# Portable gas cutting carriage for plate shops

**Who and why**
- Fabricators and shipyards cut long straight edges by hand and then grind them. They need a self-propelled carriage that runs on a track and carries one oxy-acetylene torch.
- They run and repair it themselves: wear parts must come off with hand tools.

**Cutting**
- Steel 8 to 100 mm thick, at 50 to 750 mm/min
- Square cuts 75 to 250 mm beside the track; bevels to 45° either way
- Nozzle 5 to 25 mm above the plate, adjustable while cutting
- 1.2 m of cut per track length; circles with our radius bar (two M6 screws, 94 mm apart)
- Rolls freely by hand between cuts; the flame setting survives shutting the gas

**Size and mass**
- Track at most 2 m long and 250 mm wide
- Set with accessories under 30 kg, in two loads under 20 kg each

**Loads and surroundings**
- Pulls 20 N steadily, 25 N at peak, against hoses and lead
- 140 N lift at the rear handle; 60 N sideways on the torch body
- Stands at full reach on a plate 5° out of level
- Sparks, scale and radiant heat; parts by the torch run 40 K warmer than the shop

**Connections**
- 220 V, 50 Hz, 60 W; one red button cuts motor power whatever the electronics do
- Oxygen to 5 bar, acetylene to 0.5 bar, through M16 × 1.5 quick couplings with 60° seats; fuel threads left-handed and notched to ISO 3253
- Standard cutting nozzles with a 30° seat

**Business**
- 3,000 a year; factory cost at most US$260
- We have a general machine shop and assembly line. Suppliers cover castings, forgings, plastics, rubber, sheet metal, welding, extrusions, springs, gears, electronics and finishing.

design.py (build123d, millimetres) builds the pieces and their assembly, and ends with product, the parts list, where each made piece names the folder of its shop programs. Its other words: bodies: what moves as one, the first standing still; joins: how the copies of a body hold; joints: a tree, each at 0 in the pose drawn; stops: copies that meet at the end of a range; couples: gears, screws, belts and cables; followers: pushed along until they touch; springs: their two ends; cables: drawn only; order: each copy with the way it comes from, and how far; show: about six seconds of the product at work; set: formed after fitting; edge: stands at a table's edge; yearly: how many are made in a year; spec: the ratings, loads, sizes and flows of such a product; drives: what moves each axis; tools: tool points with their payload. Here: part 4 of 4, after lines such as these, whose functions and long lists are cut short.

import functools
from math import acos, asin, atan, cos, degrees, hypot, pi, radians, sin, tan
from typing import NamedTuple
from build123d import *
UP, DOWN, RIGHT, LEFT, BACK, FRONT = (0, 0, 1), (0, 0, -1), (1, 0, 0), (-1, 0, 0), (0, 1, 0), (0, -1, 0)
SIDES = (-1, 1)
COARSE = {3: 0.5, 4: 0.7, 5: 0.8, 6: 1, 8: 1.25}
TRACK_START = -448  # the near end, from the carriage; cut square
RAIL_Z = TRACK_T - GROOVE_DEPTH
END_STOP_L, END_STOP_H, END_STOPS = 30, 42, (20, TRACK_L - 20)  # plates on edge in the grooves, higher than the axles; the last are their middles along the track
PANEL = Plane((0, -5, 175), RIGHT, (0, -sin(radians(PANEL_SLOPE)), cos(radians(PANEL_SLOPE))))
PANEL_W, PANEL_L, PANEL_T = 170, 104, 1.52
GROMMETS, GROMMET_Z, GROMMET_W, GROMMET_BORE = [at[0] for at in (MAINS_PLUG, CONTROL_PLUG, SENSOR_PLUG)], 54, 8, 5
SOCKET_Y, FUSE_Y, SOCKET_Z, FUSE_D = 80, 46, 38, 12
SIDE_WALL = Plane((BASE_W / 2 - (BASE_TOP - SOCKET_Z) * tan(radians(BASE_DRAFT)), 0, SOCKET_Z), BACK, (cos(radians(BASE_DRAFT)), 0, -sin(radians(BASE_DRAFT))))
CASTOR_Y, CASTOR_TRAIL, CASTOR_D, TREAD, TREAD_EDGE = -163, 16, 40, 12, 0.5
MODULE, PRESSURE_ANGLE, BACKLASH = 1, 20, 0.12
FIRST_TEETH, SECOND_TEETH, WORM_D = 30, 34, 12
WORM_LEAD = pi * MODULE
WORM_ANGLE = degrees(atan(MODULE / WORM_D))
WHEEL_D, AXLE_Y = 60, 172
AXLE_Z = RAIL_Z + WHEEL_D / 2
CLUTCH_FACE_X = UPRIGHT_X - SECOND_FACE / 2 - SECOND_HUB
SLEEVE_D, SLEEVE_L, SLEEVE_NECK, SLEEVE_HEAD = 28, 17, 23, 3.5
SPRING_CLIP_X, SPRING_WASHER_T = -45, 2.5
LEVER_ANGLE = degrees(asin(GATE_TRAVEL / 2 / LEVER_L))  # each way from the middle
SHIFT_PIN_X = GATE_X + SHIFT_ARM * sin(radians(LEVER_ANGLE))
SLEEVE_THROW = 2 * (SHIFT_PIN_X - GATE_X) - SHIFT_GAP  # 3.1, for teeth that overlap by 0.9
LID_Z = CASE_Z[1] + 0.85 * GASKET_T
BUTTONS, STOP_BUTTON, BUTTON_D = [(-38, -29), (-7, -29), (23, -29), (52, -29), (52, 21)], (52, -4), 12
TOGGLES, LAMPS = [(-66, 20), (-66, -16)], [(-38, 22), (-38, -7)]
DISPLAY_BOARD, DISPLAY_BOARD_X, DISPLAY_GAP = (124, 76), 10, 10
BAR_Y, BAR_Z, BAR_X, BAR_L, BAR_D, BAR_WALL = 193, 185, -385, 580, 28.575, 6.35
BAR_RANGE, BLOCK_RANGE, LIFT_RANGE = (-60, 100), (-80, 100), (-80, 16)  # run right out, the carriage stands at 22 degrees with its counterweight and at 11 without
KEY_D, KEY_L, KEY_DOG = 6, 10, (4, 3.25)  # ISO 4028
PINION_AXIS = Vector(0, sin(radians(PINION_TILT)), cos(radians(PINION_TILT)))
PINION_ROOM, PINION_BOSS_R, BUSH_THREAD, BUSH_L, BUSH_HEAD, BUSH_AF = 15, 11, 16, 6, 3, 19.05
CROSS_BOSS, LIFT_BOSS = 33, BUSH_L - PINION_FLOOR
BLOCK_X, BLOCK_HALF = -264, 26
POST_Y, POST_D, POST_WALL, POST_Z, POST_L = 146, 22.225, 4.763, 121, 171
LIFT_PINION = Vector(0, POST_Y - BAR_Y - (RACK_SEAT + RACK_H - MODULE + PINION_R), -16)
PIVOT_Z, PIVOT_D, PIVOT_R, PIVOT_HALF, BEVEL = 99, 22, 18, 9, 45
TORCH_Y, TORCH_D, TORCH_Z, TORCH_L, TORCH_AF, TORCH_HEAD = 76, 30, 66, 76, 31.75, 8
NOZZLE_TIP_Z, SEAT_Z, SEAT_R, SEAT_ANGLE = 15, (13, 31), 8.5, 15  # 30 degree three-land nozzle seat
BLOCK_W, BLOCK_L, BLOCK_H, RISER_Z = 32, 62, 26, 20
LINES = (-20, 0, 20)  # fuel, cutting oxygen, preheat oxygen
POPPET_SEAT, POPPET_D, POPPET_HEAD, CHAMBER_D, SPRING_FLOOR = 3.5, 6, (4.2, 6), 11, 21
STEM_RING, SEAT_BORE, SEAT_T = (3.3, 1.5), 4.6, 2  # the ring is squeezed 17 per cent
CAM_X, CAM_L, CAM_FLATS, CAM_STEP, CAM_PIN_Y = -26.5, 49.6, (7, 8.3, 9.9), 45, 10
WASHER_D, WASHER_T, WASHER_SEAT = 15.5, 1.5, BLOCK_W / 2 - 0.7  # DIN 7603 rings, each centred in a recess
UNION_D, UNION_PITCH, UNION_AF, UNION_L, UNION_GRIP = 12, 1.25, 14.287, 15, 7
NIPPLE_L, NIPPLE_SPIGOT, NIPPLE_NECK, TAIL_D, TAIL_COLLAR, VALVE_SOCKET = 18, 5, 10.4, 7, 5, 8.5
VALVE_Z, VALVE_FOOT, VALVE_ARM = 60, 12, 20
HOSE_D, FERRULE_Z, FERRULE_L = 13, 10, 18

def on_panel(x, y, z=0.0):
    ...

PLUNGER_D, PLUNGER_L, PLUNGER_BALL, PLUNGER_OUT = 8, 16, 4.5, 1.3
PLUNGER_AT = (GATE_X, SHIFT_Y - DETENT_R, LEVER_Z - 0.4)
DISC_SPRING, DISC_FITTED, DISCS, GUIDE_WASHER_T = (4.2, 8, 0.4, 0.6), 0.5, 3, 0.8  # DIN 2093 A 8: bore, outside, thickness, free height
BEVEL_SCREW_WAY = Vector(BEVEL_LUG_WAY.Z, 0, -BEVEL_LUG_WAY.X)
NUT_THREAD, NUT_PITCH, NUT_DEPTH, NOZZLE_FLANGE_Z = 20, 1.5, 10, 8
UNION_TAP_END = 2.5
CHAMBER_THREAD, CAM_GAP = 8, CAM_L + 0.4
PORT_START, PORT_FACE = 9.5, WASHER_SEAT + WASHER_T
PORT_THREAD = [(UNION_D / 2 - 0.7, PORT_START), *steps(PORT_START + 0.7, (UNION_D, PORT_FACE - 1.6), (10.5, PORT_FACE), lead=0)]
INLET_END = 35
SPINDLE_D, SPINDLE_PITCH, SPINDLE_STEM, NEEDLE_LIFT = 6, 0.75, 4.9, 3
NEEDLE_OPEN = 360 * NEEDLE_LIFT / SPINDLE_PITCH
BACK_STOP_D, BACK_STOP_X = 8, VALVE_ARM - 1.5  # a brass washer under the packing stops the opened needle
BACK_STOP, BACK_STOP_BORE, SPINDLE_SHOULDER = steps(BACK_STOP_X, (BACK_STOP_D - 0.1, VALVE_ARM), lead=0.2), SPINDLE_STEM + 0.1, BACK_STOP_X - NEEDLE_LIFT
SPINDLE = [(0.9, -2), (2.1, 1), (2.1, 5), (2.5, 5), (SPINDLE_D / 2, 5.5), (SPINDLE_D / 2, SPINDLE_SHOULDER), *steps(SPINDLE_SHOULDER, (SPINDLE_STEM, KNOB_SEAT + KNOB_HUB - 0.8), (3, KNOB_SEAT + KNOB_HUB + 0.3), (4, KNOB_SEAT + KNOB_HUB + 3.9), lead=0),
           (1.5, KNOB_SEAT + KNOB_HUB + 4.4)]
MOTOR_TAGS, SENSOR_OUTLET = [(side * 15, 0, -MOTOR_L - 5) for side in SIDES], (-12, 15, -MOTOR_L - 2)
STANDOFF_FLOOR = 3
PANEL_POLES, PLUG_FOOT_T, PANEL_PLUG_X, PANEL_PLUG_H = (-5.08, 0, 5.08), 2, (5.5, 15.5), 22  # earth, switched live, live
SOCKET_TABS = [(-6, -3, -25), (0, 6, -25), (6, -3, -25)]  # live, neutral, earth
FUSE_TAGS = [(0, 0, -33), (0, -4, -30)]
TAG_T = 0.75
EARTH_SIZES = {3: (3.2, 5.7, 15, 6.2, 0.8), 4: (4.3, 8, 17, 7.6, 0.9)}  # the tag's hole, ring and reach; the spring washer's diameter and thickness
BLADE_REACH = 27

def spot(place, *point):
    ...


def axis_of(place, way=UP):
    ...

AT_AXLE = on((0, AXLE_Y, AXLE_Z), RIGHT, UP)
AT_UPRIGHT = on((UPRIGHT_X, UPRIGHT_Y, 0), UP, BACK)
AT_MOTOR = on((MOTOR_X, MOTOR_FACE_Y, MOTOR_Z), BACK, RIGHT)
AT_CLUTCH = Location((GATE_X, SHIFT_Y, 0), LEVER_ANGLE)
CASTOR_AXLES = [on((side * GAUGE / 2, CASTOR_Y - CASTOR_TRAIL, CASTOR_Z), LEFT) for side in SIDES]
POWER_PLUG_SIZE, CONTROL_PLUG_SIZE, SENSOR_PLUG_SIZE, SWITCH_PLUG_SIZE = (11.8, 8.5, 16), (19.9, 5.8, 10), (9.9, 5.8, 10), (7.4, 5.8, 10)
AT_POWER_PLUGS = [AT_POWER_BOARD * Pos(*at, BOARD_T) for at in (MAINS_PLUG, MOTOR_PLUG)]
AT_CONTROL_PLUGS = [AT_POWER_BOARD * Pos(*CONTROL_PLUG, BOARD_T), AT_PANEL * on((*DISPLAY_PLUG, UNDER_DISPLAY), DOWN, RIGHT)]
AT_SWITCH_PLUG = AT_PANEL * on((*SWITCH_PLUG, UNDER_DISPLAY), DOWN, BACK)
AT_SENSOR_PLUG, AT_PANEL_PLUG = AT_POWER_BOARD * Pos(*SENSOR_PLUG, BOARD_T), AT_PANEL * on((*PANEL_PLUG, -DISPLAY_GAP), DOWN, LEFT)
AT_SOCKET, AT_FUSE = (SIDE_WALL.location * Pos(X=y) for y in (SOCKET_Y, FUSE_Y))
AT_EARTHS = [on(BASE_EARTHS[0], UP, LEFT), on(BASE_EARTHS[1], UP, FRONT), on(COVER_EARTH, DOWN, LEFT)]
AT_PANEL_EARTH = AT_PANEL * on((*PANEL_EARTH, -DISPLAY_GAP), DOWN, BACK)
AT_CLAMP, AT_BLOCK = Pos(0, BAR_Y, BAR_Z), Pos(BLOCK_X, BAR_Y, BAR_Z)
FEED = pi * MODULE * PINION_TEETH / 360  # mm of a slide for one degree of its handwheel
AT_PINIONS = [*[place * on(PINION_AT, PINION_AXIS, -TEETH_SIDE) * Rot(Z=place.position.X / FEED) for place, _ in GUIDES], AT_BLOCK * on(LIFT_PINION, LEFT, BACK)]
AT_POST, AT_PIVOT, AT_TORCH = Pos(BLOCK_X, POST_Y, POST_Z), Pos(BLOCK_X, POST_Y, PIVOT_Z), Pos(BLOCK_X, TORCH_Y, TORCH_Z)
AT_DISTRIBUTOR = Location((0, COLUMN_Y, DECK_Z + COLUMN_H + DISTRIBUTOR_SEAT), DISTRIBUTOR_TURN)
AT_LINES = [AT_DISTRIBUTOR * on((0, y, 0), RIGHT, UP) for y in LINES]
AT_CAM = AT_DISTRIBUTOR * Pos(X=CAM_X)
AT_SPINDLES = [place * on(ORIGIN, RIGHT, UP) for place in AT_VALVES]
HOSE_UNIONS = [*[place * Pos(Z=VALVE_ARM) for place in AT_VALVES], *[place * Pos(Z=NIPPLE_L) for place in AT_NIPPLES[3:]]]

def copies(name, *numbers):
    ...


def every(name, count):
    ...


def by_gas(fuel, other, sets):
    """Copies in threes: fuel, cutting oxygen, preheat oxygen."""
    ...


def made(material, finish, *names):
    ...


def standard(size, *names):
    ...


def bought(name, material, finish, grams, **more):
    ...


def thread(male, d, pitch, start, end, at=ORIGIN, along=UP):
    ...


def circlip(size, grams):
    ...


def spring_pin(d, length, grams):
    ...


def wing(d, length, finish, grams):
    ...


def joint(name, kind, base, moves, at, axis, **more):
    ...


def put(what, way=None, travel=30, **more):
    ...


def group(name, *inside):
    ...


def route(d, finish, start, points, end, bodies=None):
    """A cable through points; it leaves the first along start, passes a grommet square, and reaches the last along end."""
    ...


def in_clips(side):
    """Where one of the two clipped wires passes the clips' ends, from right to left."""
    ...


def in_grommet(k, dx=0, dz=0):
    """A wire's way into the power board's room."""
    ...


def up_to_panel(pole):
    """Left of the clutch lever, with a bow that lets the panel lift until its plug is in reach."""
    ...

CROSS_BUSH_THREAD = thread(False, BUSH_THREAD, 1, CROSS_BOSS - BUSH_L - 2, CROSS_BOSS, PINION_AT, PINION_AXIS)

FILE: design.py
PORT = thread(True, UNION_D, 1, PORT_THREAD[0][1], PORT_FACE - 1.6)
THREADS = {
    "Column clamp": CROSS_BUSH_THREAD,
    "Slide block": CROSS_BUSH_THREAD + thread(False, BUSH_THREAD, 1, LIFT_BOSS - BUSH_L - 2, LIFT_BOSS, LIFT_PINION, LEFT),
    "Pinion bush": thread(True, BUSH_THREAD, 1, -BUSH_L, -1.6),
    "Torch body": thread(False, NUT_THREAD, NUT_PITCH, 0, NUT_DEPTH),
    "Nozzle nut": thread(True, NUT_THREAD, NUT_PITCH, 0.5, NOZZLE_FLANGE_Z),
    **dict.fromkeys(("Fuel nipple", "Nipple"), thread(True, UNION_D, UNION_PITCH, NIPPLE_L - 9, NIPPLE_L)),
    **dict.fromkeys(("Fuel nut", "Union nut"), thread(False, UNION_D, UNION_PITCH, -UNION_GRIP, UNION_TAP_END)),
    "Distributor": [entry for y in LINES for entry in thread(False, UNION_D, 1, BLOCK_W / 2 - CHAMBER_THREAD, WASHER_SEAT, (0, y, 0), RIGHT)],
    "Chamber cap": PORT,
    **dict.fromkeys(("Fuel inlet", "Oxygen inlet"), PORT + thread(True, 16, 1.5, INLET_END - 9, INLET_END)),
    **dict.fromkeys(("Fuel valve body", "Valve body"), [*[entry for way in (UP, RIGHT) for entry in thread(True, UNION_D, UNION_PITCH, VALVE_ARM - 9, VALVE_ARM, along=way)],
                                                        *thread(False, SPINDLE_D, SPINDLE_PITCH, 3, BACK_STOP_X, along=RIGHT)]),
    "Valve spindle": thread(True, SPINDLE_D, SPINDLE_PITCH, 5, SPINDLE_SHOULDER) + thread(True, 4, COARSE[4], SPINDLE[-3][1], SPINDLE[-1][1]),
}
MOTOR = "DC motor 55ZYT, 110 V 0.5 A 30 W, 3600 to 4600 rpm, square flange, sealed cross-drilled shaft, with 130 C thermal cut-out and 12-pulse Hall sensor"
BUTTON = "panel push button 12 mm, momentary, with nut and board pins, 1 A"
BREAK_BUTTON = "panel push button 12 mm, momentary, normally closed, with nut and board pins, 1 A"
PLUNGER = "ball plunger M8 x 16, slot, steel, heavy spring, 36 to 60 N"
SOCKET = "mains inlet with twist lock, 3 poles, D-size flange 31 x 26, 250 V 16 A, IP65"
FUSE = "panel fuse holder 5 x 20 with fuse T 0.8 A 250 V"
BEARING_626 = "deep-groove ball bearing 626 C3, 6 x 19 x 6"
BEARING_6301 = "deep-groove ball bearing 6301, 12 x 37 x 12"
ORANGE = "#e8481c paint"
HANDS, GASES = ("left", "right"), ("fuel", "cutting oxygen", "preheat oxygen")
POPPETS, KNOBS, PORTS = ("Preheat poppet-1", "Cutting poppet-1", "Preheat poppet-2"), ("Fuel knob-1", "Oxygen knob-1", "Oxygen knob-2"), ("Fuel inlet-1", "Chamber cap-1", "Oxygen inlet-1")
NIPPLES, UNION_NUTS, VALVES = by_gas("Fuel nipple", "Nipple", 2), by_gas("Fuel nut", "Union nut", 3), by_gas("Fuel valve body", "Valve body", 1)
PUSH_BUTTONS = [*zip(every("Button", 5), every("Green cap", 5)), ("Stop button-1", "Red cap-1")]
PINIONS, SLIDES = ("Cross pinion-1", "Cross pinion-2", "Lift pinion-1"), ("bar", "block", "lift")
PINION_SEATS = ("Column clamp-1", "Slide block-1", "Slide block-1")
# The castors meet the end stops at the track's near end, the drive wheels those at its far end
TRAVEL_RANGE = (TRACK_START + END_STOPS[0] + END_STOP_L / 2 + CASTOR_D / 2 + CASTOR_TRAIL - CASTOR_Y, TRACK_START + END_STOPS[1] - END_STOP_L / 2 - WHEEL_D / 2 - AXLE_Y)

INLET_WAY, ROW_WAY, PANEL_UP, PANEL_DOWN = axis_of(AT_DISTRIBUTOR, RIGHT), axis_of(AT_DISTRIBUTOR, BACK), tuple(PANEL.z_dir), tuple(-PANEL.z_dir)

HOSE_ARCHES = [[(19, 141, 445), (-21, 122, 493), (-131, 87, 460), (-268, 20, 337)], [(3, 157, 428), (-27, 120, 472), (-101, 83, 463), (-255, 7, 333)],
               [(23, 167, 442), (-22, 135, 480), (-127, 105, 441), (-251, 29, 342)]]
MAINS_IN, MOTOR_OUT = ([spot(place, side * 4, 0, POWER_PLUG_SIZE[2]) for side in SIDES] for place in AT_POWER_PLUGS)
EARTH_ENDS = [spot(place, EARTH_SIZES[d][2], 0, 1.65) for place, d in zip((*AT_EARTHS[:2], AT_PANEL_EARTH), (4, 4, 3))]
PANEL_TERMINALS = [spot(AT_PANEL_PLUG, PANEL_PLUG_X[0], y, 8) for y in PANEL_POLES]
POWER_TAGS, DIRECTION_TAGS = ([on_panel(x, y + side * 4, PANEL_T - 18) for side in SIDES] for x, y in TOGGLES)

product = {
    "name": "Track gas cutting carriage",
    "yearly": 3000,
    "pieces": {
        **made("mild steel S235", "#1b1722 paint", "Track", "End stop"),
        **made("aluminium A380", ORANGE, "Cover"),
        **made("mild steel S235", ORANGE, "Rear handle"),
        **made("aluminium A380", "black paint", "Lower body"),
        **made("steel DC01", "black paint", "Shield plate", "Shield pan"),
        **made("steel DC01", "blackened steel", "Castor fork"),
        **made("galvanised steel DX51D", "zinc steel", "Board lid"),
        "Castor stem": {"folder": "castor_stem", "material": "mild steel S235", "finish": "zinc steel", "set": True},
        **made("free-cutting steel 11SMnPb30", "zinc steel", "Shield spacer", "Clamp nut", "Clamp handle"),
        **made("steel C45", "blackened steel", "Castor wheel", "Drive wheel", "Cross pinion", "Lift pinion"),
        **made("steel C45", "steel", "Axle", "Worm shaft"),
        **made("case-hardening steel 16MnCr5", "steel", "Motor worm"),
        **made("alloy steel 42CrMo4", "steel", "Dog sleeve"),
        **made("free-cutting steel 11SMnPb30", "steel", "Axle spacer"),
        **made("mild steel S235", "zinc steel", "Clutch shaft", "Clutch arm", "Clutch lever", "Knob stem", "Counterweight"),
        **made("phosphor bronze", "bronze", "First worm wheel", "Second worm wheel"),
        **made("spring steel", "blackened steel", "Clutch spring"),
        **made("stainless steel 304", "stainless steel", "Poppet spring", "Selector lever", "Valve tail"),
        **made("aluminium A380", "aluminium", "Gear case", "Gear lid", "Column", "Bevel bracket", "Torch holder"),
        **made("aluminium A356", "aluminium", "Column clamp", "Slide block"),
        **made("zinc", "zinc", "Handwheel"),
        **made("rubber NBR", "black rubber", "Lid gasket"),
        **made("rubber EPDM", "black rubber", "Poppet seat"),
        **made("aluminium 5052-H32", "#e4e6f0 paint", "Panel"),
        **made("acrylic", "#8c2040 plastic", "Readout window"),
        **made("FR4", "green plastic", "Display board", "Power board"),
        **made("mild steel S235", "chrome", "Cross bar", "Lift post"),
        **made("brass CW617N", "brass", "Distributor", "Valve body", "Fuel valve body"),
        **made("brass C360", "nickel", "Pinion bush"),
        **made("brass C360", "brass", "Castor bush", "Lift rack", "Torch body", "Nozzle nut", "Nipple", "Hose tail", "Union nut", "Gland nut", "Preheat poppet", "Cutting poppet",
               "Fuel inlet", "Oxygen inlet", "Chamber cap", "Valve spindle", "Fuel nipple", "Fuel nut", "Packing washer", "Passage plug"),
        **made("aluminium 6061-T6", "aluminium", "Selector cam"),
        **made("PTFE", "white plastic", "Valve packing"),
        "Fuel knob": {"folder": "valve_knob", "material": "zinc", "finish": "#d8284a paint"},
        "Oxygen knob": {"folder": "valve_knob", "material": "zinc", "finish": "#2c2f8c paint"},
        **standard("ISO4762 M4x12", "Body screw", "Handle screw", "Lid screw", "Motor screw"),
        **standard("ISO4762 M4x20", "Guide screw"),
        **standard("ISO4762 M5x16", "Friction screw"),
        **standard("ISO4762 M6x16", "Case screw", "Column screw"),
        **standard("ISO4762 M8x30", "Clamp bolt"),
        **standard("ISO7045 M3x6", "Board screw", "Board lid screw", "Panel earth screw"),
        **standard("ISO7045 M3x8", "Panel screw", "Clip screw", "Socket screw", "Connector screw"),
        **standard("ISO7045 M3x10", "Lift stop screw"),
        **standard("ISO7045 M4x6", "Earth screw"),
        **standard("ISO7045 M4x10", "Wheel screw"),
        **standard("ISO7045 M5x30", "Castor screw"),
        **standard("ISO10642 M3x10", "Rack screw"),
        **standard("ISO4017 M8x40", "Shield bolt"),
        **standard("ISO4026 M5x6", "Distributor screw"),
        **standard("ISO7040 M5", "Castor nut", "Lever nut"),
        **standard("DIN1587 M4", "Knob nut"),
        **standard("ISO7089 M3", "Clip washer"),
        **standard("ISO7089 M4", "Guide washer"),
        **standard("ISO7089 M5", "Lever washer", "Castor washer"),
        **standard("ISO7089 M8", "Shield washer", "Clamp washer"),
        **standard("ISO2338 3x8", "Lid dowel"),
        **standard("ISO2338 4x10", "Shift pin", "Bevel stop pin"),
        "Worm bearing inner": bought(BEARING_626, "bearing steel 100Cr6", "steel", 2.5),
        "Worm bearing outer": bought(BEARING_626, "bearing steel 100Cr6", "steel", 5.5),
        **standard("BEARING 6001", "Axle bearing inner", "Axle bearing outer"),
        "Free bearing inner": bought(BEARING_6301, "bearing steel 100Cr6", "steel", 17),
        "Free bearing outer": bought(BEARING_6301, "bearing steel 100Cr6", "steel", 43),
        "Stem O-ring": {"bought": f"ORING {STEM_RING[0]}x{STEM_RING[1]}", "material": "rubber EPDM"},  # fitted with oxygen-safe grease
        "Disc spring": bought("disc spring DIN 2093 A, 8 x 4.2 x 0.4, 210 N", "spring steel 51CrV4", "phosphated, dark grey", 0.11, flexible=True),
        "Worm pin": spring_pin(2, 10, 0.15),
        "Handwheel pin": spring_pin(3, 12, 0.4),
        "Cam pin": spring_pin(3, 16, 0.5),
        "Post pin": spring_pin(4, 20, 1.2),
        "Key screw": bought("set screw with dog point ISO 4028 M6 x 10, 45H", "hardened steel", "blackened steel", 1.3, threads=thread(True, KEY_D, COARSE[KEY_D], KEY_DOG[1], KEY_L)),
        "Toggle switch": bought("miniature toggle switch M6, 3 A 250 V", "brass", "nickel", 4.5, threads=thread(True, 6, 0.75, -PANEL_T, 5)),
        "Toggle nut": bought("panel nut M6 x 0.75", "brass", "nickel", 0.4, threads=thread(False, 6, 0.75, 0, 2)),
        "Button nut": bought("panel nut M12 x 0.75", "brass", "nickel", 0.9, threads=thread(False, BUTTON_D, 0.75, 0, 2)),
        "Standoff": bought("threaded weld bush ISO 13918 IT 5 x M3 x 10", "aluminium 5052-H32", "aluminium", 0.4, threads=thread(False, 3, COARSE[3], STANDOFF_FLOOR, DISPLAY_GAP)),
        "Spring seat washer": bought("small washer ISO 7092 M14, 15 x 24 x 2.5", "steel", "zinc steel", 5.4),
        "Wheel washer": bought("large or penny washer M4, 16 x 1.2, zinc steel", "steel", "zinc steel", 1.8),
        "Wing screw sleeve": bought("spacer sleeve 5.3 x 10 x 10", "steel", "zinc steel", 4.4),
        "Bevel screw sleeve": bought("spacer sleeve 6.4 x 12 x 8", "steel", "blackened steel", 5.1),
        "Worm wheel key": bought("parallel key DIN 6885 A 2 x 2 x 10", "steel C45", "steel", 0.3),
        "Wheel key": bought("parallel key DIN 6885 A 3 x 3 x 10", "steel C45", "steel", 0.7),
        "Sleeve key": bought("parallel key DIN 6885 A 5 x 5 x 16", "steel C45", "steel", 2.9),
        "Worm wheel circlip": circlip("8 x 0.8, groove 7.6 x 0.9", 0.2),
        "Axle circlip": circlip("12 x 1, groove 11.5 x 1.1", 0.5),
        "Spring seat circlip": circlip("15 x 1, groove 14.3 x 1.1", 0.7),
        "Bearing circlip": bought("bore circlip DIN 472 28 x 1.2, groove 29.4 x 1.3", "spring steel", "blackened steel", 1.8, flexible=True),
        "Pivot circlip": circlip("22 x 1.2, groove 21 x 1.3", 1.5),
        "Castor wing screw": wing(5, 16, "zinc steel", 8),
        "Wing screw": wing(5, 25, "zinc steel", 9),
        "Bar wing screw": wing(5, 25, "blackened steel", 9),
        "Bevel wing screw": wing(6, 25, "blackened steel", 16),
        "Counterweight screw": wing(6, 25, "zinc steel", 16),
        "Axle seal": bought("rotary shaft seal 12 x 28 x 7, type A, nbr", "rubber NBR", "black rubber", 6),
        "Large axle seal": bought("rotary shaft seal 12 x 37 x 7, type A, nbr", "rubber NBR", "black rubber", 10),
        "Motor": bought(MOTOR, "steel", "black paint", 850),
        "Motor rotor": bought(MOTOR, "steel", "steel", 400),
        "Detent plunger": bought(PLUNGER, "mild steel", "blackened steel", 4.8, threads=thread(True, PLUNGER_D, COARSE[PLUNGER_D], -PLUNGER_L, 0)),
        "Detent ball": bought(PLUNGER, "hardened steel", "steel", 0.4),
        "Clutch knob": bought("oval lever knob 30 x 30, M6, red phenolic", "bakelite", "#e01c30 plastic", 20, threads=thread(False, 6, 1, 0, 12)),
        **{name: bought(kind, "PA6", "black plastic", 4, threads=thread(True, BUTTON_D, 0.75, -PANEL_T - DISPLAY_GAP, 0)) for name, kind in (("Button", BUTTON), ("Stop button", BREAK_BUTTON))},
        "Green cap": bought(BUTTON, "ABS", "#22b0c4 plastic", 0.5),
        "Red cap": bought(BREAK_BUTTON, "ABS", "#d83040 plastic", 0.5),
        "Lamp": bought("LED 3 mm red, 20 mA, on a 10 mm spacer", "PC", "#701828 plastic", 0.3),
        "Power connector": bought("JST VH header with keyed plug, 2 poles at 7.92, 250 V 10 A", "PA6", "white plastic", 1.5),
        "Control connector": bought("JST XH header with keyed plug, 7 poles, 3 A", "PA6", "white plastic", 1.1),
        "Sensor connector": bought("JST XH header with keyed plug, 3 poles, 3 A", "PA6", "white plastic", 0.5),
        "Panel connector": bought("pluggable terminal block, screw-down header with coded plug, 3 poles at 5.08, 250 V 12 A", "PA6", "green plastic", 7),
        "Grommet": bought("slide-in rubber grommet for an 8 mm notch, 8 x 5, 2.5 mm wall", "rubber EPDM", "black rubber", 0.5),
        "Earth blade": bought("screw-on earth tag 6.3 for M4, with insulated latching receptacle", "brass", "tinned", 1.8),
        "Switch connector": bought("JST XH header with keyed plug, 2 poles, 3 A", "PA6", "white plastic", 0.4),
        "Mains socket": bought(SOCKET, "PA6", "black plastic", 12),
        "Fuse holder": bought(FUSE, "bakelite", "black plastic", 8, threads=thread(True, FUSE_D, 1, -11, 0)),
        "Fuse nut": bought("panel nut M12 x 1", "PA6", "black plastic", 0.3, threads=thread(False, FUSE_D, 1, 0, 2)),
        "Earth tag": bought("insulated ring tag DIN 46237 for M4, 0.5 to 1.5 mm2", "copper", "tinned", 0.6),
        "Panel earth tag": bought("insulated ring tag DIN 46237 for M3, 0.5 to 1.5 mm2", "copper", "tinned", 0.5),
        "Earth washer": bought("spring lock washer M4, DIN 127 B, 4.1 x 7.6 x 0.9", "steel", "zinc steel", 0.2),
        "Panel earth washer": bought("spring lock washer M3, DIN 127 B, 3.1 x 6.2 x 0.8", "steel", "zinc steel", 0.1),
        "Cable clip": bought("nylon P-clip 4 mm, 10 wide, M4, black", "PA6", "black plastic", 0.6, flexible=True),
        "Sealing washer": bought("sealing ring DIN 7603 A 12 x 15.5 x 1.5, aluminium", "aluminium", "aluminium", 0.3),
        "Nozzle": bought("acetylene cutting nozzle G02 no. 2, 30 degree seat", "copper", "copper", 85),
        "Fuel coupling": bought("fuel gas quick coupling with flashback arrestor, M16 x 1.5 left-hand, 8 mm tail", "brass", "chrome", 130, threads=thread(False, 16, 1.5, -7, 1.5)),
        "Oxygen coupling": bought("oxygen quick coupling with flashback arrestor, M16 x 1.5, 8 mm tail", "brass", "chrome", 130, threads=thread(False, 16, 1.5, -7, 1.5)),
        "Ferrule": bought("crimp ferrule for welding hose 6.3 x 13", "brass", "brass", 3),
    },
    "bodies": {
        "track": ["Track-1", *every("End stop", 4)],
        "carriage": [
            *[f"{name}-1" for name in ("Lower body", "Cover", "Rear handle", "Shield plate", "Shield pan", "Gear case", "Lid gasket", "Gear lid", "Motor", "Detent plunger", "Panel", "Readout window", "Red cap",
                                       "Display board", "Power board", "Switch connector", "Mains socket", "Fuse holder", "Fuse nut", "Column", "Column clamp", "Clamp bolt", "Clamp washer",
                                       "Clamp nut", "Clamp handle", "Key screw", "Friction screw", "Wing screw sleeve", "Bar wing screw", "Pinion bush", "Distributor", "Distributor screw", "Passage plug",
                                       "Fuel coupling", "Oxygen coupling", "Panel earth tag", "Panel earth washer", "Panel earth screw", "Axle bearing outer", "Free bearing outer", "Bearing circlip",
                                       "Axle seal", "Large axle seal", "Stop button", "Sensor connector", "Panel connector", "Connector screw", "Board lid", "Earth blade")],
            *[copy for name in ("Shield washer", "Shield bolt", "Lid dowel", "Worm bearing outer", "Toggle switch", "Toggle nut", "Lamp", "Power connector", "Control connector",
                                "Socket screw", "Earth tag", "Cable clip", "Clip washer", "Clip screw",
                                "Castor fork", "Castor stem", "Castor bush", "Castor screw", "Castor nut", "Castor wing screw") for copy in every(name, 2)],
            *[copy for name in ("Poppet spring", "Sealing washer", "Valve tail", "Packing washer", "Valve packing", "Gland nut", "Hose tail", "Ferrule", "Grommet", "Earth washer", "Earth screw")
              for copy in every(name, 3)],
            *[copy for name in ("Handle screw", "Shield spacer", "Lid screw", "Case screw", "Motor screw", "Panel screw", "Column screw", "Board lid screw", "Castor washer") for copy in every(name, 4)],
            *every("Standoff", 6), *every("Green cap", 5), *every("Button", 5), *every("Button nut", 6), *every("Body screw", 6), *every("Board screw", 8),
            *NIPPLES[:3], *VALVES, *UNION_NUTS[:3], *UNION_NUTS[6:], *PORTS],
        **{f"{hand} castor wheel": [f"Castor wheel-{k}"] for k, hand in enumerate(HANDS, 1)},
        "rotor": ["Motor rotor-1", "Motor worm-1", "Worm pin-1"],
        "worm shaft": ["Worm shaft-1", "First worm wheel-1", "Worm wheel key-1", "Worm wheel circlip-1", *every("Worm bearing inner", 2)],
        "output wheel": ["Second worm wheel-1"],
        "axle": ["Axle-1", "Axle spacer-1", "Sleeve key-1", "Clutch spring-1", "Spring seat washer-1", "Spring seat circlip-1", "Axle bearing inner-1", "Free bearing inner-1",
                 *[copy for name in ("Axle circlip", "Drive wheel", "Wheel key", "Wheel washer", "Wheel screw") for copy in every(name, 2)]],
        "dog sleeve": ["Dog sleeve-1"],
        "clutch lever": ["Clutch shaft-1", "Clutch arm-1", "Shift pin-1", "Clutch lever-1", "Lever washer-1", "Lever nut-1", "Knob stem-1", "Clutch knob-1"],
        "detent": ["Detent ball-1"],
        "bar": ["Cross bar-1", "Counterweight-1", "Counterweight screw-1"],
        "block": ["Slide block-1", "Key screw-2", "Friction screw-2", "Wing screw sleeve-2", "Wing screw-1", *copies("Pinion bush", 2, 3),
                  *every("Guide screw", 2), *every("Guide washer", 2), *every("Disc spring", 2 * DISCS)],
        **{f"{slide} handwheel": [PINIONS[k - 1], f"Handwheel-{k}", f"Handwheel pin-{k}"] for k, slide in enumerate(SLIDES, 1)},
        "post": ["Lift post-1", "Lift rack-1", "Rack screw-1", "Lift stop screw-1", "Bevel bracket-1", "Post pin-1", "Bevel screw sleeve-1", "Bevel wing screw-1"],
        "torch": ["Torch holder-1", "Bevel stop pin-1", "Pivot circlip-1", "Wing screw sleeve-3", "Wing screw-2", "Torch body-1", "Nozzle-1", "Nozzle nut-1",
                  *NIPPLES[3:], *UNION_NUTS[3:6], *[copy for name in ("Hose tail", "Ferrule") for copy in copies(name, 4, 5, 6)]],
        "selector": ["Selector cam-1", "Selector lever-1", "Cam pin-1"],
        **{f"{gas} poppet": [POPPETS[k - 1], f"Stem O-ring-{k}", f"Poppet seat-{k}"] for k, gas in enumerate(GASES, 1)},
        **{f"{gas} needle": [f"Valve spindle-{k}", KNOBS[k - 1], f"Knob nut-{k}"] for k, gas in enumerate(GASES, 1)},
    },
    "joins": [
        *[[f"Castor stem-{k}", f"Castor fork-{k}", "stake"] for k in (1, 2)],
        *[[copy, seat, "press"] for name, seat in (("Lid dowel", "Gear case-1"), ("Worm bearing inner", "Worm shaft-1")) for copy in every(name, 2)],
        *[[copy, "Axle-1", "press"] for copy in ("Axle bearing inner-1", "Free bearing inner-1")],
        *[[copy, "Gear case-1", "press"] for copy in ("Axle bearing outer-1", "Axle seal-1", "Large axle seal-1")],
        *[[f"Poppet seat-{k}", copy, "overmould"] for k, copy in enumerate(POPPETS, 1)],
        ["Worm bearing outer-1", "Gear case-1", "press"],  # the upper outer ring is a push fit in the lid, held endwise by its own balls
        ["Worm pin-1", "Motor worm-1", "press"], ["Shift pin-1", "Clutch arm-1", "press"], ["Post pin-1", "Bevel bracket-1", "press"], ["Bevel stop pin-1", "Torch holder-1", "press"],
        ["Cam pin-1", "Selector cam-1", "press"], ["Clamp handle-1", "Clamp nut-1", "press"],
        *[[f"Handwheel pin-{k}", PINIONS[k - 1], "press"] for k in (1, 2, 3)],
        ["Clutch arm-1", "Clutch shaft-1", "weld"], ["Knob stem-1", "Clutch lever-1", "weld"],  # TIG
        *[[copy, "Track-1", "weld"] for copy in every("End stop", 4)],  # along both sides, before painting
        *[[copy, "Panel-1", "weld"] for copy in every("Standoff", 6)],  # by capacitor discharge
        *[[cap, button, "press"] for button, cap in PUSH_BUTTONS],
        ["Readout window-1", "Panel-1", "glue"],
        *[[copy, "Distributor-1", "glue"] for copy in PORTS],  # a locking thread sealant approved for oxygen, so that they stay when a coupling is undone
        # Medium thread locker, which hand tools undo, on the screws that turn, shake or are set without being tightened
        *[[copy, seat, "glue"] for name, seats in (("Wheel screw", ["Axle-1"] * 2), ("Motor screw", ["Gear case-1"] * 4), ("Detent plunger", ["Gear lid-1"]), ("Key screw", PINION_SEATS[:2]),
                                                   ("Pinion bush", PINION_SEATS), ("Guide screw", PINION_SEATS[1:]), ("Knob nut", every("Valve spindle", 3)))
          for copy, seat in zip(every(name, len(seats)), seats)],
        *[[copy, "Display board-1", "solder"] for copy in (*every("Button", 5), "Stop button-1", *every("Lamp", 2), "Control connector-2", "Switch connector-1")],
        *[[copy, "Power board-1", "solder"] for copy in (*every("Power connector", 2), "Control connector-1", "Sensor connector-1")],
        ["Column clamp-1", "Column-1", "clamp"], ["Torch holder-1", "Torch body-1", "clamp"],  # slackened, each can be slid and turned; listed as tightened
        # Silver brazed with a flame
        *[[copy, "Distributor-1", "solder"] for copy in (*NIPPLES[:3], "Passage plug-1")], *[[copy, "Torch body-1", "solder"] for copy in NIPPLES[3:]],
        *[[f"Valve tail-{k}", valve, "solder"] for k, valve in enumerate(VALVES, 1)],
        *[[f"Ferrule-{k}", f"Hose tail-{k}", "crimp"] for k in range(1, 7)],  # with the hose between them
    ],
    # The bar's slit guides, the post's sprung collars and the bevel ring hold by their screws. Those screws, the buttons and the toggles stand as set, without joints.
    # So do the castors, locked for the track; lifted off onto the plate and unlocked, they swivel
    "joints": [
        joint("travel", "slide", "track", "carriage", (0, 0, RAIL_Z), BACK, range=TRAVEL_RANGE, lifts_off=True),
        joint("bar", "slide", "carriage", "bar", AT_CLAMP.position, RIGHT, range=BAR_RANGE, holds_by=["Column clamp-1", "Cross bar-1"]),
        joint("block", "slide", "bar", "block", AT_BLOCK.position, RIGHT, range=BLOCK_RANGE, holds_by=["Slide block-1", "Cross bar-1"]),
        joint("lift", "slide", "block", "post", (BLOCK_X, POST_Y, BAR_Z), UP, range=LIFT_RANGE, holds_by=["Slide block-1", "Lift post-1"]),
        joint("bevel", "hinge", "post", "torch", AT_PIVOT.position, BACK, range=(-BEVEL, BEVEL), holds_by=["Bevel bracket-1", "Torch holder-1"]),
        *[joint(f"{slide} handwheel", "hinge", base, f"{slide} handwheel", place.position, axis_of(place)) for slide, base, place in zip(SLIDES, ("carriage", "block", "block"), AT_PINIONS)],
        joint("axle", "hinge", "carriage", "axle", AT_AXLE.position, RIGHT),
        joint("output wheel", "hinge", "carriage", "output wheel", AT_AXLE.position, RIGHT),
        joint("worm shaft", "hinge", "carriage", "worm shaft", spot(AT_UPRIGHT, 0, 0, AXLE_Z), UP),
        joint("rotor", "hinge", "carriage", "rotor", AT_MOTOR.position, BACK),
        joint("clutch", "hinge", "carriage", "clutch lever", spot(AT_CLUTCH, 0, 0, LID_Z), DOWN, range=(0, 2 * LEVER_ANGLE), holds_by=["Detent ball-1", "Clutch lever-1"]),
        joint("dog sleeve", "slide", "axle", "dog sleeve", (SHIFT_PIN_X, AXLE_Y, AXLE_Z), LEFT, range=(0, SLEEVE_THROW)),
        joint("detent", "slide", "carriage", "detent", PLUNGER_AT, DOWN, range=(0, PLUNGER_OUT)),
        *[joint(f"{hand} castor wheel", "hinge", "carriage", f"{hand} castor wheel", axle.position, RIGHT) for hand, axle in zip(HANDS, CASTOR_AXLES)],
        joint("selector", "hinge", "carriage", "selector", AT_CAM.position, -Vector(ROW_WAY), range=(0, 2 * CAM_STEP), holds_by=["Preheat poppet-1", "Selector cam-1"]),  # the sprung poppets bear on the cam's flats
        *[joint(f"{gas} poppet", "slide", "carriage", f"{gas} poppet", place.position, INLET_WAY, range=(0, 2.8)) for gas, place in zip(GASES, AT_LINES)],
        *[joint(f"{gas} needle", "screw", "carriage", f"{gas} needle", place.position, axis_of(place), range=(0, NEEDLE_OPEN), pitch=SPINDLE_PITCH) for gas, place in zip(GASES, AT_SPINDLES)],
    ],
    "stops": [
        *[{"joint": "travel", "at": end, "between": [wheel, stop]} for end, wheel, stop in zip(TRAVEL_RANGE, ("Castor wheel-1", "Drive wheel-1"), ("End stop-1", "End stop-3"))],

        *[{"joint": "bar", "at": end, "between": ["Key screw-1", "Cross bar-1"]} for end in BAR_RANGE],
        *[{"joint": "block", "at": end, "between": ["Key screw-2", "Cross bar-1"]} for end in BLOCK_RANGE],
        *[{"joint": "lift", "at": end, "between": [copy, "Slide block-1"]} for end, copy in zip(LIFT_RANGE, ("Lift stop screw-1", "Bevel bracket-1"))],
        *[{"joint": "bevel", "at": side * BEVEL, "between": ["Bevel stop pin-1", "Bevel bracket-1"]} for side in SIDES],
        *[{"joint": "clutch", "at": end, "between": ["Knob stem-1", "Cover-1"]} for end in (0, 2 * LEVER_ANGLE)],
        *[{"joint": "selector", "at": end, "between": ["Selector cam-1", "Distributor-1"]} for end in (0, 2 * CAM_STEP)],
        *[{"joint": f"{gas} needle", "at": end, "between": [f"Valve spindle-{k}", copy]} for k, gas in enumerate(GASES, 1) for end, copy in ((0, VALVES[k - 1]), (NEEDLE_OPEN, f"Packing washer-{k}"))],
    ],
    # The motor drives the wheels and each handwheel its slide. They are listed from the output back, with the clutch engaged
    "couples": [
        {"follows": "axle", "drive": "travel", "between": ["Drive wheel-1", "Track-1"], "friction": True},
        {"follows": "output wheel", "drive": "axle", "ratio": 1, "between": ["Second worm wheel-1", "Dog sleeve-1"]},
        {"follows": "worm shaft", "drive": "output wheel", "ratio": SECOND_TEETH, "between": ["Worm shaft-1", "Second worm wheel-1"]},
        {"follows": "rotor", "drive": "worm shaft", "ratio": -FIRST_TEETH, "between": ["Motor worm-1", "First worm wheel-1"]},
        *[{"follows": f"{hand} castor wheel", "drive": "travel", "between": [f"Castor wheel-{k}", "Track-1"], "friction": True} for k, hand in enumerate(HANDS, 1)],
        *[{"follows": f"{slide} handwheel", "drive": slide, "ratio": sense / FEED, "between": [gear, rack]}
          for slide, sense, gear, rack in zip(SLIDES, (-1, 1, -1), PINIONS, ("Cross bar-1", "Cross bar-1", "Lift rack-1"))],
    ],
    "followers": [
        {"joint": "dog sleeve", "between": ["Dog sleeve-1", "Shift pin-1"], "toward": -1},
        {"joint": "detent", "between": ["Detent ball-1", "Clutch lever-1"], "toward": -1},
        *[{"joint": f"{gas} poppet", "between": [copy, "Selector cam-1"], "toward": -1} for gas, copy in zip(GASES, POPPETS)],
    ],
    "springs": [
        {"copy": "Clutch spring-1", "from": ["axle", spot(AT_AXLE, 0, 0, SPRING_CLIP_X + SPRING_WASHER_T)], "to": ["dog sleeve", spot(AT_AXLE, 0, 0, CLUTCH_FACE_X - SLEEVE_L)]},
        *[{"copy": f"Poppet spring-{k}", "from": ["carriage", spot(place, 0, 0, SPRING_FLOOR)], "to": [f"{gas} poppet", spot(place, 0, 0, POPPET_HEAD[1])]} for k, (gas, place) in enumerate(zip(GASES, AT_LINES), 1)],
    ],
    # The worms could give 500 N at the rims; the clutch and the wheels' grip limit the pull. 12.5 mm/s is 750 mm/min.
    # Both meshes and the clutch run in 300 g of polyglycol worm gear grease, NLGI 00, filled for life before the lid goes on
    "drives": [{"joint": "travel", "by": ["Motor-1", "Motor rotor-1"], "rated": 20, "peak": 25, "speed": 12.5, "brake": False}],
    "tools": [{"on": "Nozzle-1", "at": (BLOCK_X, TORCH_Y, NOZZLE_TIP_Z), "payload_kg": 0}],  # the torch is the whole working load
    # Rails:
    #   220 V AC 50 Hz, 0.4 A: locking inlet, T 0.8 A fuse, panel plug, power toggle, panel plug, power board J1 with its surge suppressor.
    #   Earth: from the inlet to a stud of its own on the lower body; from a second stud to the cover's blade and through the panel plug to the panel, all on bare faces.
    #   Wires are 0.75 mm2, with insulated receptacles at the inlet and shrink sleeve over soldered tags. The harness stays with the lower body; panel and cover unplug.
    #   0 to 110 V DC, 0.5 A (2 A stalled, which blows the fuse): the power board's run relay, bridge, thyristor and reversing relay, J2, two leads to the motor and its cut-out.
    #   5 V DC, 0.6 A: the power board's isolated module; J3, seven cores to the display board with its buttons, lamps and readout; J4, three cores to the motor's speed sensor.
    #   The direction toggle reaches the display board's J2 by a two-core lead.
    #   The red button's closed contact carries the run relay's coil current: pressed, it takes the mains off the bridge until the upper green button is pressed.
    #   The controller drops that relay on a stall or overspeed, and can't pull it in. The power toggle cuts everything.
    "cables": [
        # The three gas hoses, 6.3 mm in the bore
        *[route(HOSE_D, finish, UP, [spot(HOSE_UNIONS[k], 0, 0, 27), *HOSE_ARCHES[k], spot(HOSE_UNIONS[k + 3], 0, 0, 27)], DOWN, ["carriage"] * 3 + ["block", "post", "torch"])
          for k, finish in enumerate(("#b02434 rubber", "black rubber", "black rubber"))],
        route(2, "brown plastic", LEFT, [spot(AT_SOCKET, *SOCKET_TABS[0]), (46, 64, 37), spot(AT_FUSE, *FUSE_TAGS[0])], FRONT),
        route(2, "brown plastic", FRONT, [spot(AT_FUSE, *FUSE_TAGS[1]), (44, 20, 28), *in_clips(-1), (-66, 14, 42), *up_to_panel(2)], PANEL_UP),
        route(2, "brown plastic", RIGHT, [PANEL_TERMINALS[2], on_panel(-51, 11, -21), on_panel(-52, 22, -21), POWER_TAGS[1]], LEFT),
        route(2, "brown plastic", RIGHT, [POWER_TAGS[0], on_panel(-49, 16, -15), on_panel(-48, 4, -17), PANEL_TERMINALS[1]], LEFT),
        route(2, "brown plastic", PANEL_DOWN, [*up_to_panel(1)[::-1], (-68, 11, 42), *in_clips(1)[::-1], (38, 13, 31), (48, 17, 44), in_grommet(0, -1, -1), MAINS_IN[0]], DOWN),
        route(2, "blue plastic", FRONT, [spot(AT_SOCKET, *SOCKET_TABS[1]), (56, 40, 51), in_grommet(0, 1, -1), MAINS_IN[1]], DOWN),
        route(2, "#9cb828 plastic", LEFT, [spot(AT_SOCKET, *SOCKET_TABS[2]), (46, 89, 32), (37, 101, 28), EARTH_ENDS[0]], RIGHT),
        route(2, "#9cb828 plastic", FRONT, [EARTH_ENDS[1], (-62, 42, 44), (-74, 76, 96), (-74, 58, 156), spot(AT_EARTHS[2], BLADE_REACH, 0, TAG_T / 2)], RIGHT),
        route(2, "#9cb828 plastic", FRONT, [EARTH_ENDS[1], (-71, 24, 42), *up_to_panel(0)], PANEL_UP),
        route(2, "#9cb828 plastic", RIGHT, [PANEL_TERMINALS[0], on_panel(-57, -5, -16), on_panel(-55, -11, -13), EARTH_ENDS[2]], -PANEL.y_dir),
        route(2, "black plastic", FRONT, [spot(AT_MOTOR, *MOTOR_TAGS[0]), (16, 11, 58), (43, 14, 53), in_grommet(0, -1, 1), (38, -57, 55), MOTOR_OUT[0]], DOWN),
        route(2, "red plastic", RIGHT, [spot(AT_MOTOR, *MOTOR_TAGS[1]), (48, 17, 55), in_grommet(0, 1, 1), (45, -57, 55), MOTOR_OUT[1]], DOWN),
        route(3.5, "grey plastic", FRONT, [spot(AT_MOTOR, *SENSOR_OUTLET), (3, 11, 45), (-30, 16, 53), in_grommet(2), (GROMMETS[2], -26, 54), spot(AT_SENSOR_PLUG, 0, 0, SENSOR_PLUG_SIZE[2])], DOWN),
        route(4.5, "grey plastic", PANEL_DOWN, [spot(AT_CONTROL_PLUGS[1], 0, 0, CONTROL_PLUG_SIZE[2]), (4, 6, 130), (-40, 36, 126), (-56, 38, 96), (GROMMETS[1], 24, 60), in_grommet(1),
                                                (GROMMETS[1], -16, 50), spot(AT_CONTROL_PLUGS[0], 0, 0, CONTROL_PLUG_SIZE[2])], DOWN),
        route(2.5, "grey plastic", PANEL_DOWN, [DIRECTION_TAGS[0], on_panel(-55, -7, -38), spot(AT_SWITCH_PLUG, 0, 0, SWITCH_PLUG_SIZE[2])], PANEL_UP),
    ],
    "order": [
        put("Track-1"), put(every("End stop", 4), UP, 50),
        group("worm shaft",
              put("Worm shaft-1"), put("Worm wheel key-1", BACK, 10), put("First worm wheel-1", UP, 40), put("Worm wheel circlip-1", UP, 20),
              put(["Worm bearing inner-2", "Worm bearing outer-2"], UP, 12), put(["Worm bearing inner-1", "Worm bearing outer-1"], DOWN, 10)),
        group("axle",
              put("Axle-1"), put("Spring seat washer-1", LEFT, 62), put("Spring seat circlip-1", LEFT, 60), put("Sleeve key-1", UP, 10),
              *[put(copy, RIGHT, 145) for copy in ("Clutch spring-1", "Dog sleeve-1", "Second worm wheel-1", "Axle spacer-1")],
              put(["Free bearing inner-1", "Free bearing outer-1"], RIGHT, 55), put("Axle circlip-2", RIGHT, 45)),
        group("clutch shaft", put("Clutch shaft-1"), put("Clutch arm-1", UP, 65), put("Shift pin-1", UP, 15)),
        group("clutch lever", put("Clutch lever-1"), put("Knob stem-1", UP, 10)),
        group("motor", put(["Motor-1", "Motor rotor-1"]), put("Motor worm-1", BACK), put("Worm pin-1", RIGHT, 15)),
        group("lid", put("Gear lid-1"), put(["Detent plunger-1", "Detent ball-1"], DOWN, 20)),
        group("drive",
              put("Gear case-1"), put(every("Lid dowel", 2), UP, 10), put("@worm shaft", UP, 80),
              put("@axle", RIGHT, 180, lead=pi * MODULE * SECOND_TEETH / tan(radians(WORM_ANGLE)), at=tuple(AT_AXLE.position)), put("Large axle seal-1", RIGHT, 45),
              put(["Axle bearing inner-1", "Axle bearing outer-1"], LEFT, 55), *[put(copy, LEFT, 45) for copy in ("Axle circlip-1", "Bearing circlip-1", "Axle seal-1")],
              put("@clutch shaft", UP, 75), put("@motor", FRONT, 40, lead=WORM_LEAD, at=tuple(AT_MOTOR.position)), put(every("Motor screw", 4), FRONT, 20),
              put("Lid gasket-1", UP), put("@lid", UP, 35), put(every("Lid screw", 4), UP, 20),
              put("@clutch lever", UP, 15), put("Lever washer-1", UP, 10), put("Lever nut-1", UP, 10)),
        group("power board", put("Power board-1"), put([*every("Power connector", 2), "Control connector-1", "Sensor connector-1"], UP, 10)),
        group("display board", put("Display board-1"), put(every("Lamp", 2), PANEL_UP, 10), put(["Control connector-2", "Switch connector-1"], PANEL_DOWN, 10)),
        group("panel",
              put("Panel-1"), put(every("Standoff", 6), PANEL_DOWN, 15), put("Readout window-1", PANEL_DOWN, 15),
              *[put(list(pair), PANEL_UP, 15) for pair in PUSH_BUTTONS],
              put(every("Button nut", 6), PANEL_DOWN, 15), put(every("Toggle switch", 2), PANEL_DOWN, 20), put(every("Toggle nut", 2), PANEL_UP, 20),
              put("@display board", PANEL_DOWN, 20), put(every("Board screw", 4), PANEL_DOWN, 10),
              *[put(copy, PANEL_DOWN, 15) for copy in ("Panel earth tag-1", "Panel earth washer-1", "Panel earth screw-1", "Panel connector-1", "Connector screw-1")]),
        group("cover", put("Cover-1"), put("Rear handle-1", UP), put(every("Handle screw", 4), DOWN, 15), *[put(copy, DOWN, 130) for copy in ("Earth blade-1", "Earth washer-3", "Earth screw-3")]),
        *[group(f"{hand} castor", put(f"Castor fork-{k}"), put(f"Castor stem-{k}", UP, 10), group(f"{hand} castor wheel", put(f"Castor wheel-{k}"), put(f"Castor bush-{k}", LEFT, 20)),
                put(f"@{hand} castor wheel", DOWN, 35), put(f"Castor washer-{2 * k}", LEFT, 10), put(f"Castor screw-{k}", LEFT),
                put(f"Castor washer-{2 * k - 1}", RIGHT, 10), put(f"Castor nut-{k}", RIGHT, 10)) for k, hand in enumerate(HANDS, 1)],
        group("post", put("Lift post-1"), put("Lift rack-1", FRONT, 10), put("Rack screw-1", FRONT, 15), put("Bevel bracket-1", DOWN, 20), put("Post pin-1", LEFT, 25)),
        group("torch holder", put("Torch holder-1"), put("Bevel stop pin-1", BACK, 25)),
        group("arm",
              put("Cross bar-1"), put("Column clamp-1", RIGHT, 240), put("Slide block-1", LEFT, 160), put(every("Key screw", 2), -PINION_AXIS, 12),
              put("@post", DOWN, 160), put("Lift stop screw-1", FRONT, 15),
              put(every("Guide washer", 2), LEFT, 10), *[put(copies("Disc spring", k, k + DISCS), LEFT, 10) for k in range(1, DISCS + 1)], put(every("Guide screw", 2), LEFT, 21),
              *[step for k, place in enumerate(AT_PINIONS, 1) for step in (
                  put(PINIONS[k - 1], axis_of(place), 52), put(f"Pinion bush-{k}", axis_of(place), 25), put(f"Handwheel-{k}", axis_of(place), 15), put(f"Handwheel pin-{k}", axis_of(place, LEFT), 14))],
              put(every("Friction screw", 2), PINION_AXIS, 15), put(every("Wing screw sleeve", 2), PINION_AXIS, 15), put(["Bar wing screw-1", "Wing screw-1"], PINION_AXIS, 35),
              put("@torch holder", FRONT), put("Pivot circlip-1", BACK, 10), put("Bevel screw sleeve-1", BEVEL_SCREW_WAY, 12), put("Bevel wing screw-1", BEVEL_SCREW_WAY)),
        group("torch", put("Torch body-1"), put(NIPPLES[3:], UP, 10), put("Nozzle-1", DOWN, 35), put("Nozzle nut-1", DOWN, 65)),
        *[group(f"{gas} valve",
                put(f"Valve tail-{k}"), put(UNION_NUTS[k + 5], UP), put(VALVES[k - 1], UP, 10),
                *[put(copy, axis_of(place)) for copy in (f"Valve spindle-{k}", f"Packing washer-{k}", f"Valve packing-{k}", f"Gland nut-{k}", KNOBS[k - 1], f"Knob nut-{k}")])
          for k, (gas, place) in enumerate(zip(GASES, AT_SPINDLES), 1)],
        *[group(f"{gas} poppet", put(POPPETS[k - 1]), put(f"Poppet seat-{k}", -Vector(INLET_WAY)), put(f"Stem O-ring-{k}", -Vector(INLET_WAY), 12)) for k, gas in enumerate(GASES, 1)],
        group("distributor",
              put("Distributor-1"), put(NIPPLES[:3], UP, 10), put("Passage plug-1", ROW_WAY, 10),
              put("Selector cam-1", -Vector(INLET_WAY)), put("Selector lever-1", -Vector(ROW_WAY), 70), put("Cam pin-1", UP, 25),
              *[put(copy, INLET_WAY, 45) for k in (2, 1, 3) for copy in (f"@{GASES[k - 1]} poppet", f"Poppet spring-{k}", f"Sealing washer-{k}", PORTS[k - 1])],
              put(["Fuel coupling-1", "Oxygen coupling-1"], INLET_WAY, 12), *[put(f"@{GASES[k]} valve", UP, 15) for k in (1, 0, 2)]),
        *[group(f"hose end {k}", put(f"Hose tail-{k}"), put(UNION_NUTS[k - 1], UP, 40), put(f"Ferrule-{k}", UP, 20)) for k in range(1, 7)],
        group("carriage",
              put("Lower body-1"), put("Mains socket-1", SIDE_WALL.z_dir), put(every("Socket screw", 2), SIDE_WALL.z_dir, 15), put("Fuse holder-1", SIDE_WALL.z_dir, 40), put("Fuse nut-1", -SIDE_WALL.z_dir, 35),
              *[put(every(name, 2), UP, 45) for name in ("Earth tag", "Earth washer", "Earth screw", "Cable clip", "Clip washer", "Clip screw")],
              put("@power board", UP, 40), put(copies("Board screw", 5, 6, 7, 8), UP, 10), put(every("Grommet", 3), UP, 15), put("Board lid-1", UP, 10), put(every("Board lid screw", 4), UP, 10),
              put("@drive", UP, 60), put(every("Case screw", 4), UP, 20),
              *[step for k, way in ((1, LEFT), (2, RIGHT)) for step in (put(f"Wheel key-{k}", UP), *[put(f"{name}-{k}", way, 20) for name in ("Drive wheel", "Wheel washer", "Wheel screw")])],
              put("@cover", UP, 80), put(every("Body screw", 6), DOWN, 15), put("Clutch knob-1", UP, 15), put("@panel", PANEL_UP, 40), put(every("Panel screw", 4), PANEL_UP, 12),
              *[step for k, way in ((1, LEFT), (2, RIGHT)) for step in (put(f"@{HANDS[k - 1]} castor", DOWN, 35), put(f"Castor wing screw-{k}", way, 15))],
              *[put(what, LEFT, 45) for what in (copies("Shield spacer", 1, 2), "Shield plate-1", copies("Shield spacer", 3, 4), "Shield pan-1", every("Shield washer", 2), every("Shield bolt", 2))],
              put("Column-1", UP), put(every("Column screw", 4), UP, 20), put("@arm", UP, 70),
              put("Clamp bolt-1", LEFT, 35), put("Clamp washer-1", RIGHT, 12), group("clamp nut", put("Clamp nut-1"), put("Clamp handle-1", DOWN, 15)), put("@clamp nut", RIGHT, 12),
              put("@distributor", UP, 20), put("Distributor screw-1", FRONT, 10),
              put("@torch", UP, 100), put("Wing screw sleeve-3", LEFT, 15), put("Wing screw-2", LEFT, 35),
              *[put(f"@hose end {k}", UP, 15) for k in (2, 1, 3, 4, 5, 6)]),
        put("@carriage", UP),
        put("Counterweight-1", RIGHT, 60), put("Counterweight screw-1", PINION_AXIS, 35),
    ],
    "show": [
        {"move": {"bar": -60, "block": -40}, "seconds": 1},
        {"move": {"bevel": 30, "lift": -14, **{f"{gas} needle": NEEDLE_OPEN / 2 for gas in GASES}}, "seconds": 1},
        {"move": {"selector": CAM_STEP}, "seconds": 0.4},
        {"move": {"selector": 2 * CAM_STEP}, "seconds": 0.4},
        {"move": {"travel": 800}, "seconds": 3.2, "steady": True},
        {"move": {"selector": 0, "lift": 12, "bevel": 0}, "seconds": 0.8},
    ],
    "edge": [*LEFT[:2], 240],  # the lift's lower travel serves the tilted torch, or an upright one past the plate's edge; over the plate the nozzle lands at -15
    "spec": {
        "grams": 28700,
        "volts": 220, "watts": 60,
        "work": [{"drive": "bar handwheel", "by": "hand", "out": "bar", "travel": BAR_RANGE[1] - BAR_RANGE[0], "newtons": 30}],
        "loads": [{"on": "Rear handle-1", "newtons": 140, "way": UP}, {"on": "Torch body-1", "newtons": 60, "way": RIGHT}, *[{"in": copy, "bar": 5} for copy in ("Distributor-1", "Valve body-1", "Torch body-1")]],
        "flows": [
            *[{"of": gas, "bar": bar, "in": spot(AT_LINES[inlet], 0, 0, INLET_END + 80), "out": spot(HOSE_UNIONS[k], 0, 0, 25), "bore": 2,
               "open": {"selector": 2 * CAM_STEP, f"{GASES[k]} needle": NEEDLE_OPEN}, "shut": {"selector": 0, f"{GASES[k]} needle": NEEDLE_OPEN}}
              for k, (gas, bar, inlet) in enumerate((("acetylene", 0.5, 0), ("oxygen", 5, 2), ("oxygen", 5, 2)))],
            {"of": "oxygen", "bar": 5, "in": spot(HOSE_UNIONS[4], 0, 0, 25), "out": (BLOCK_X, TORCH_Y, NOZZLE_TIP_Z + 2), "bore": 1.2},
        ],
    },
}
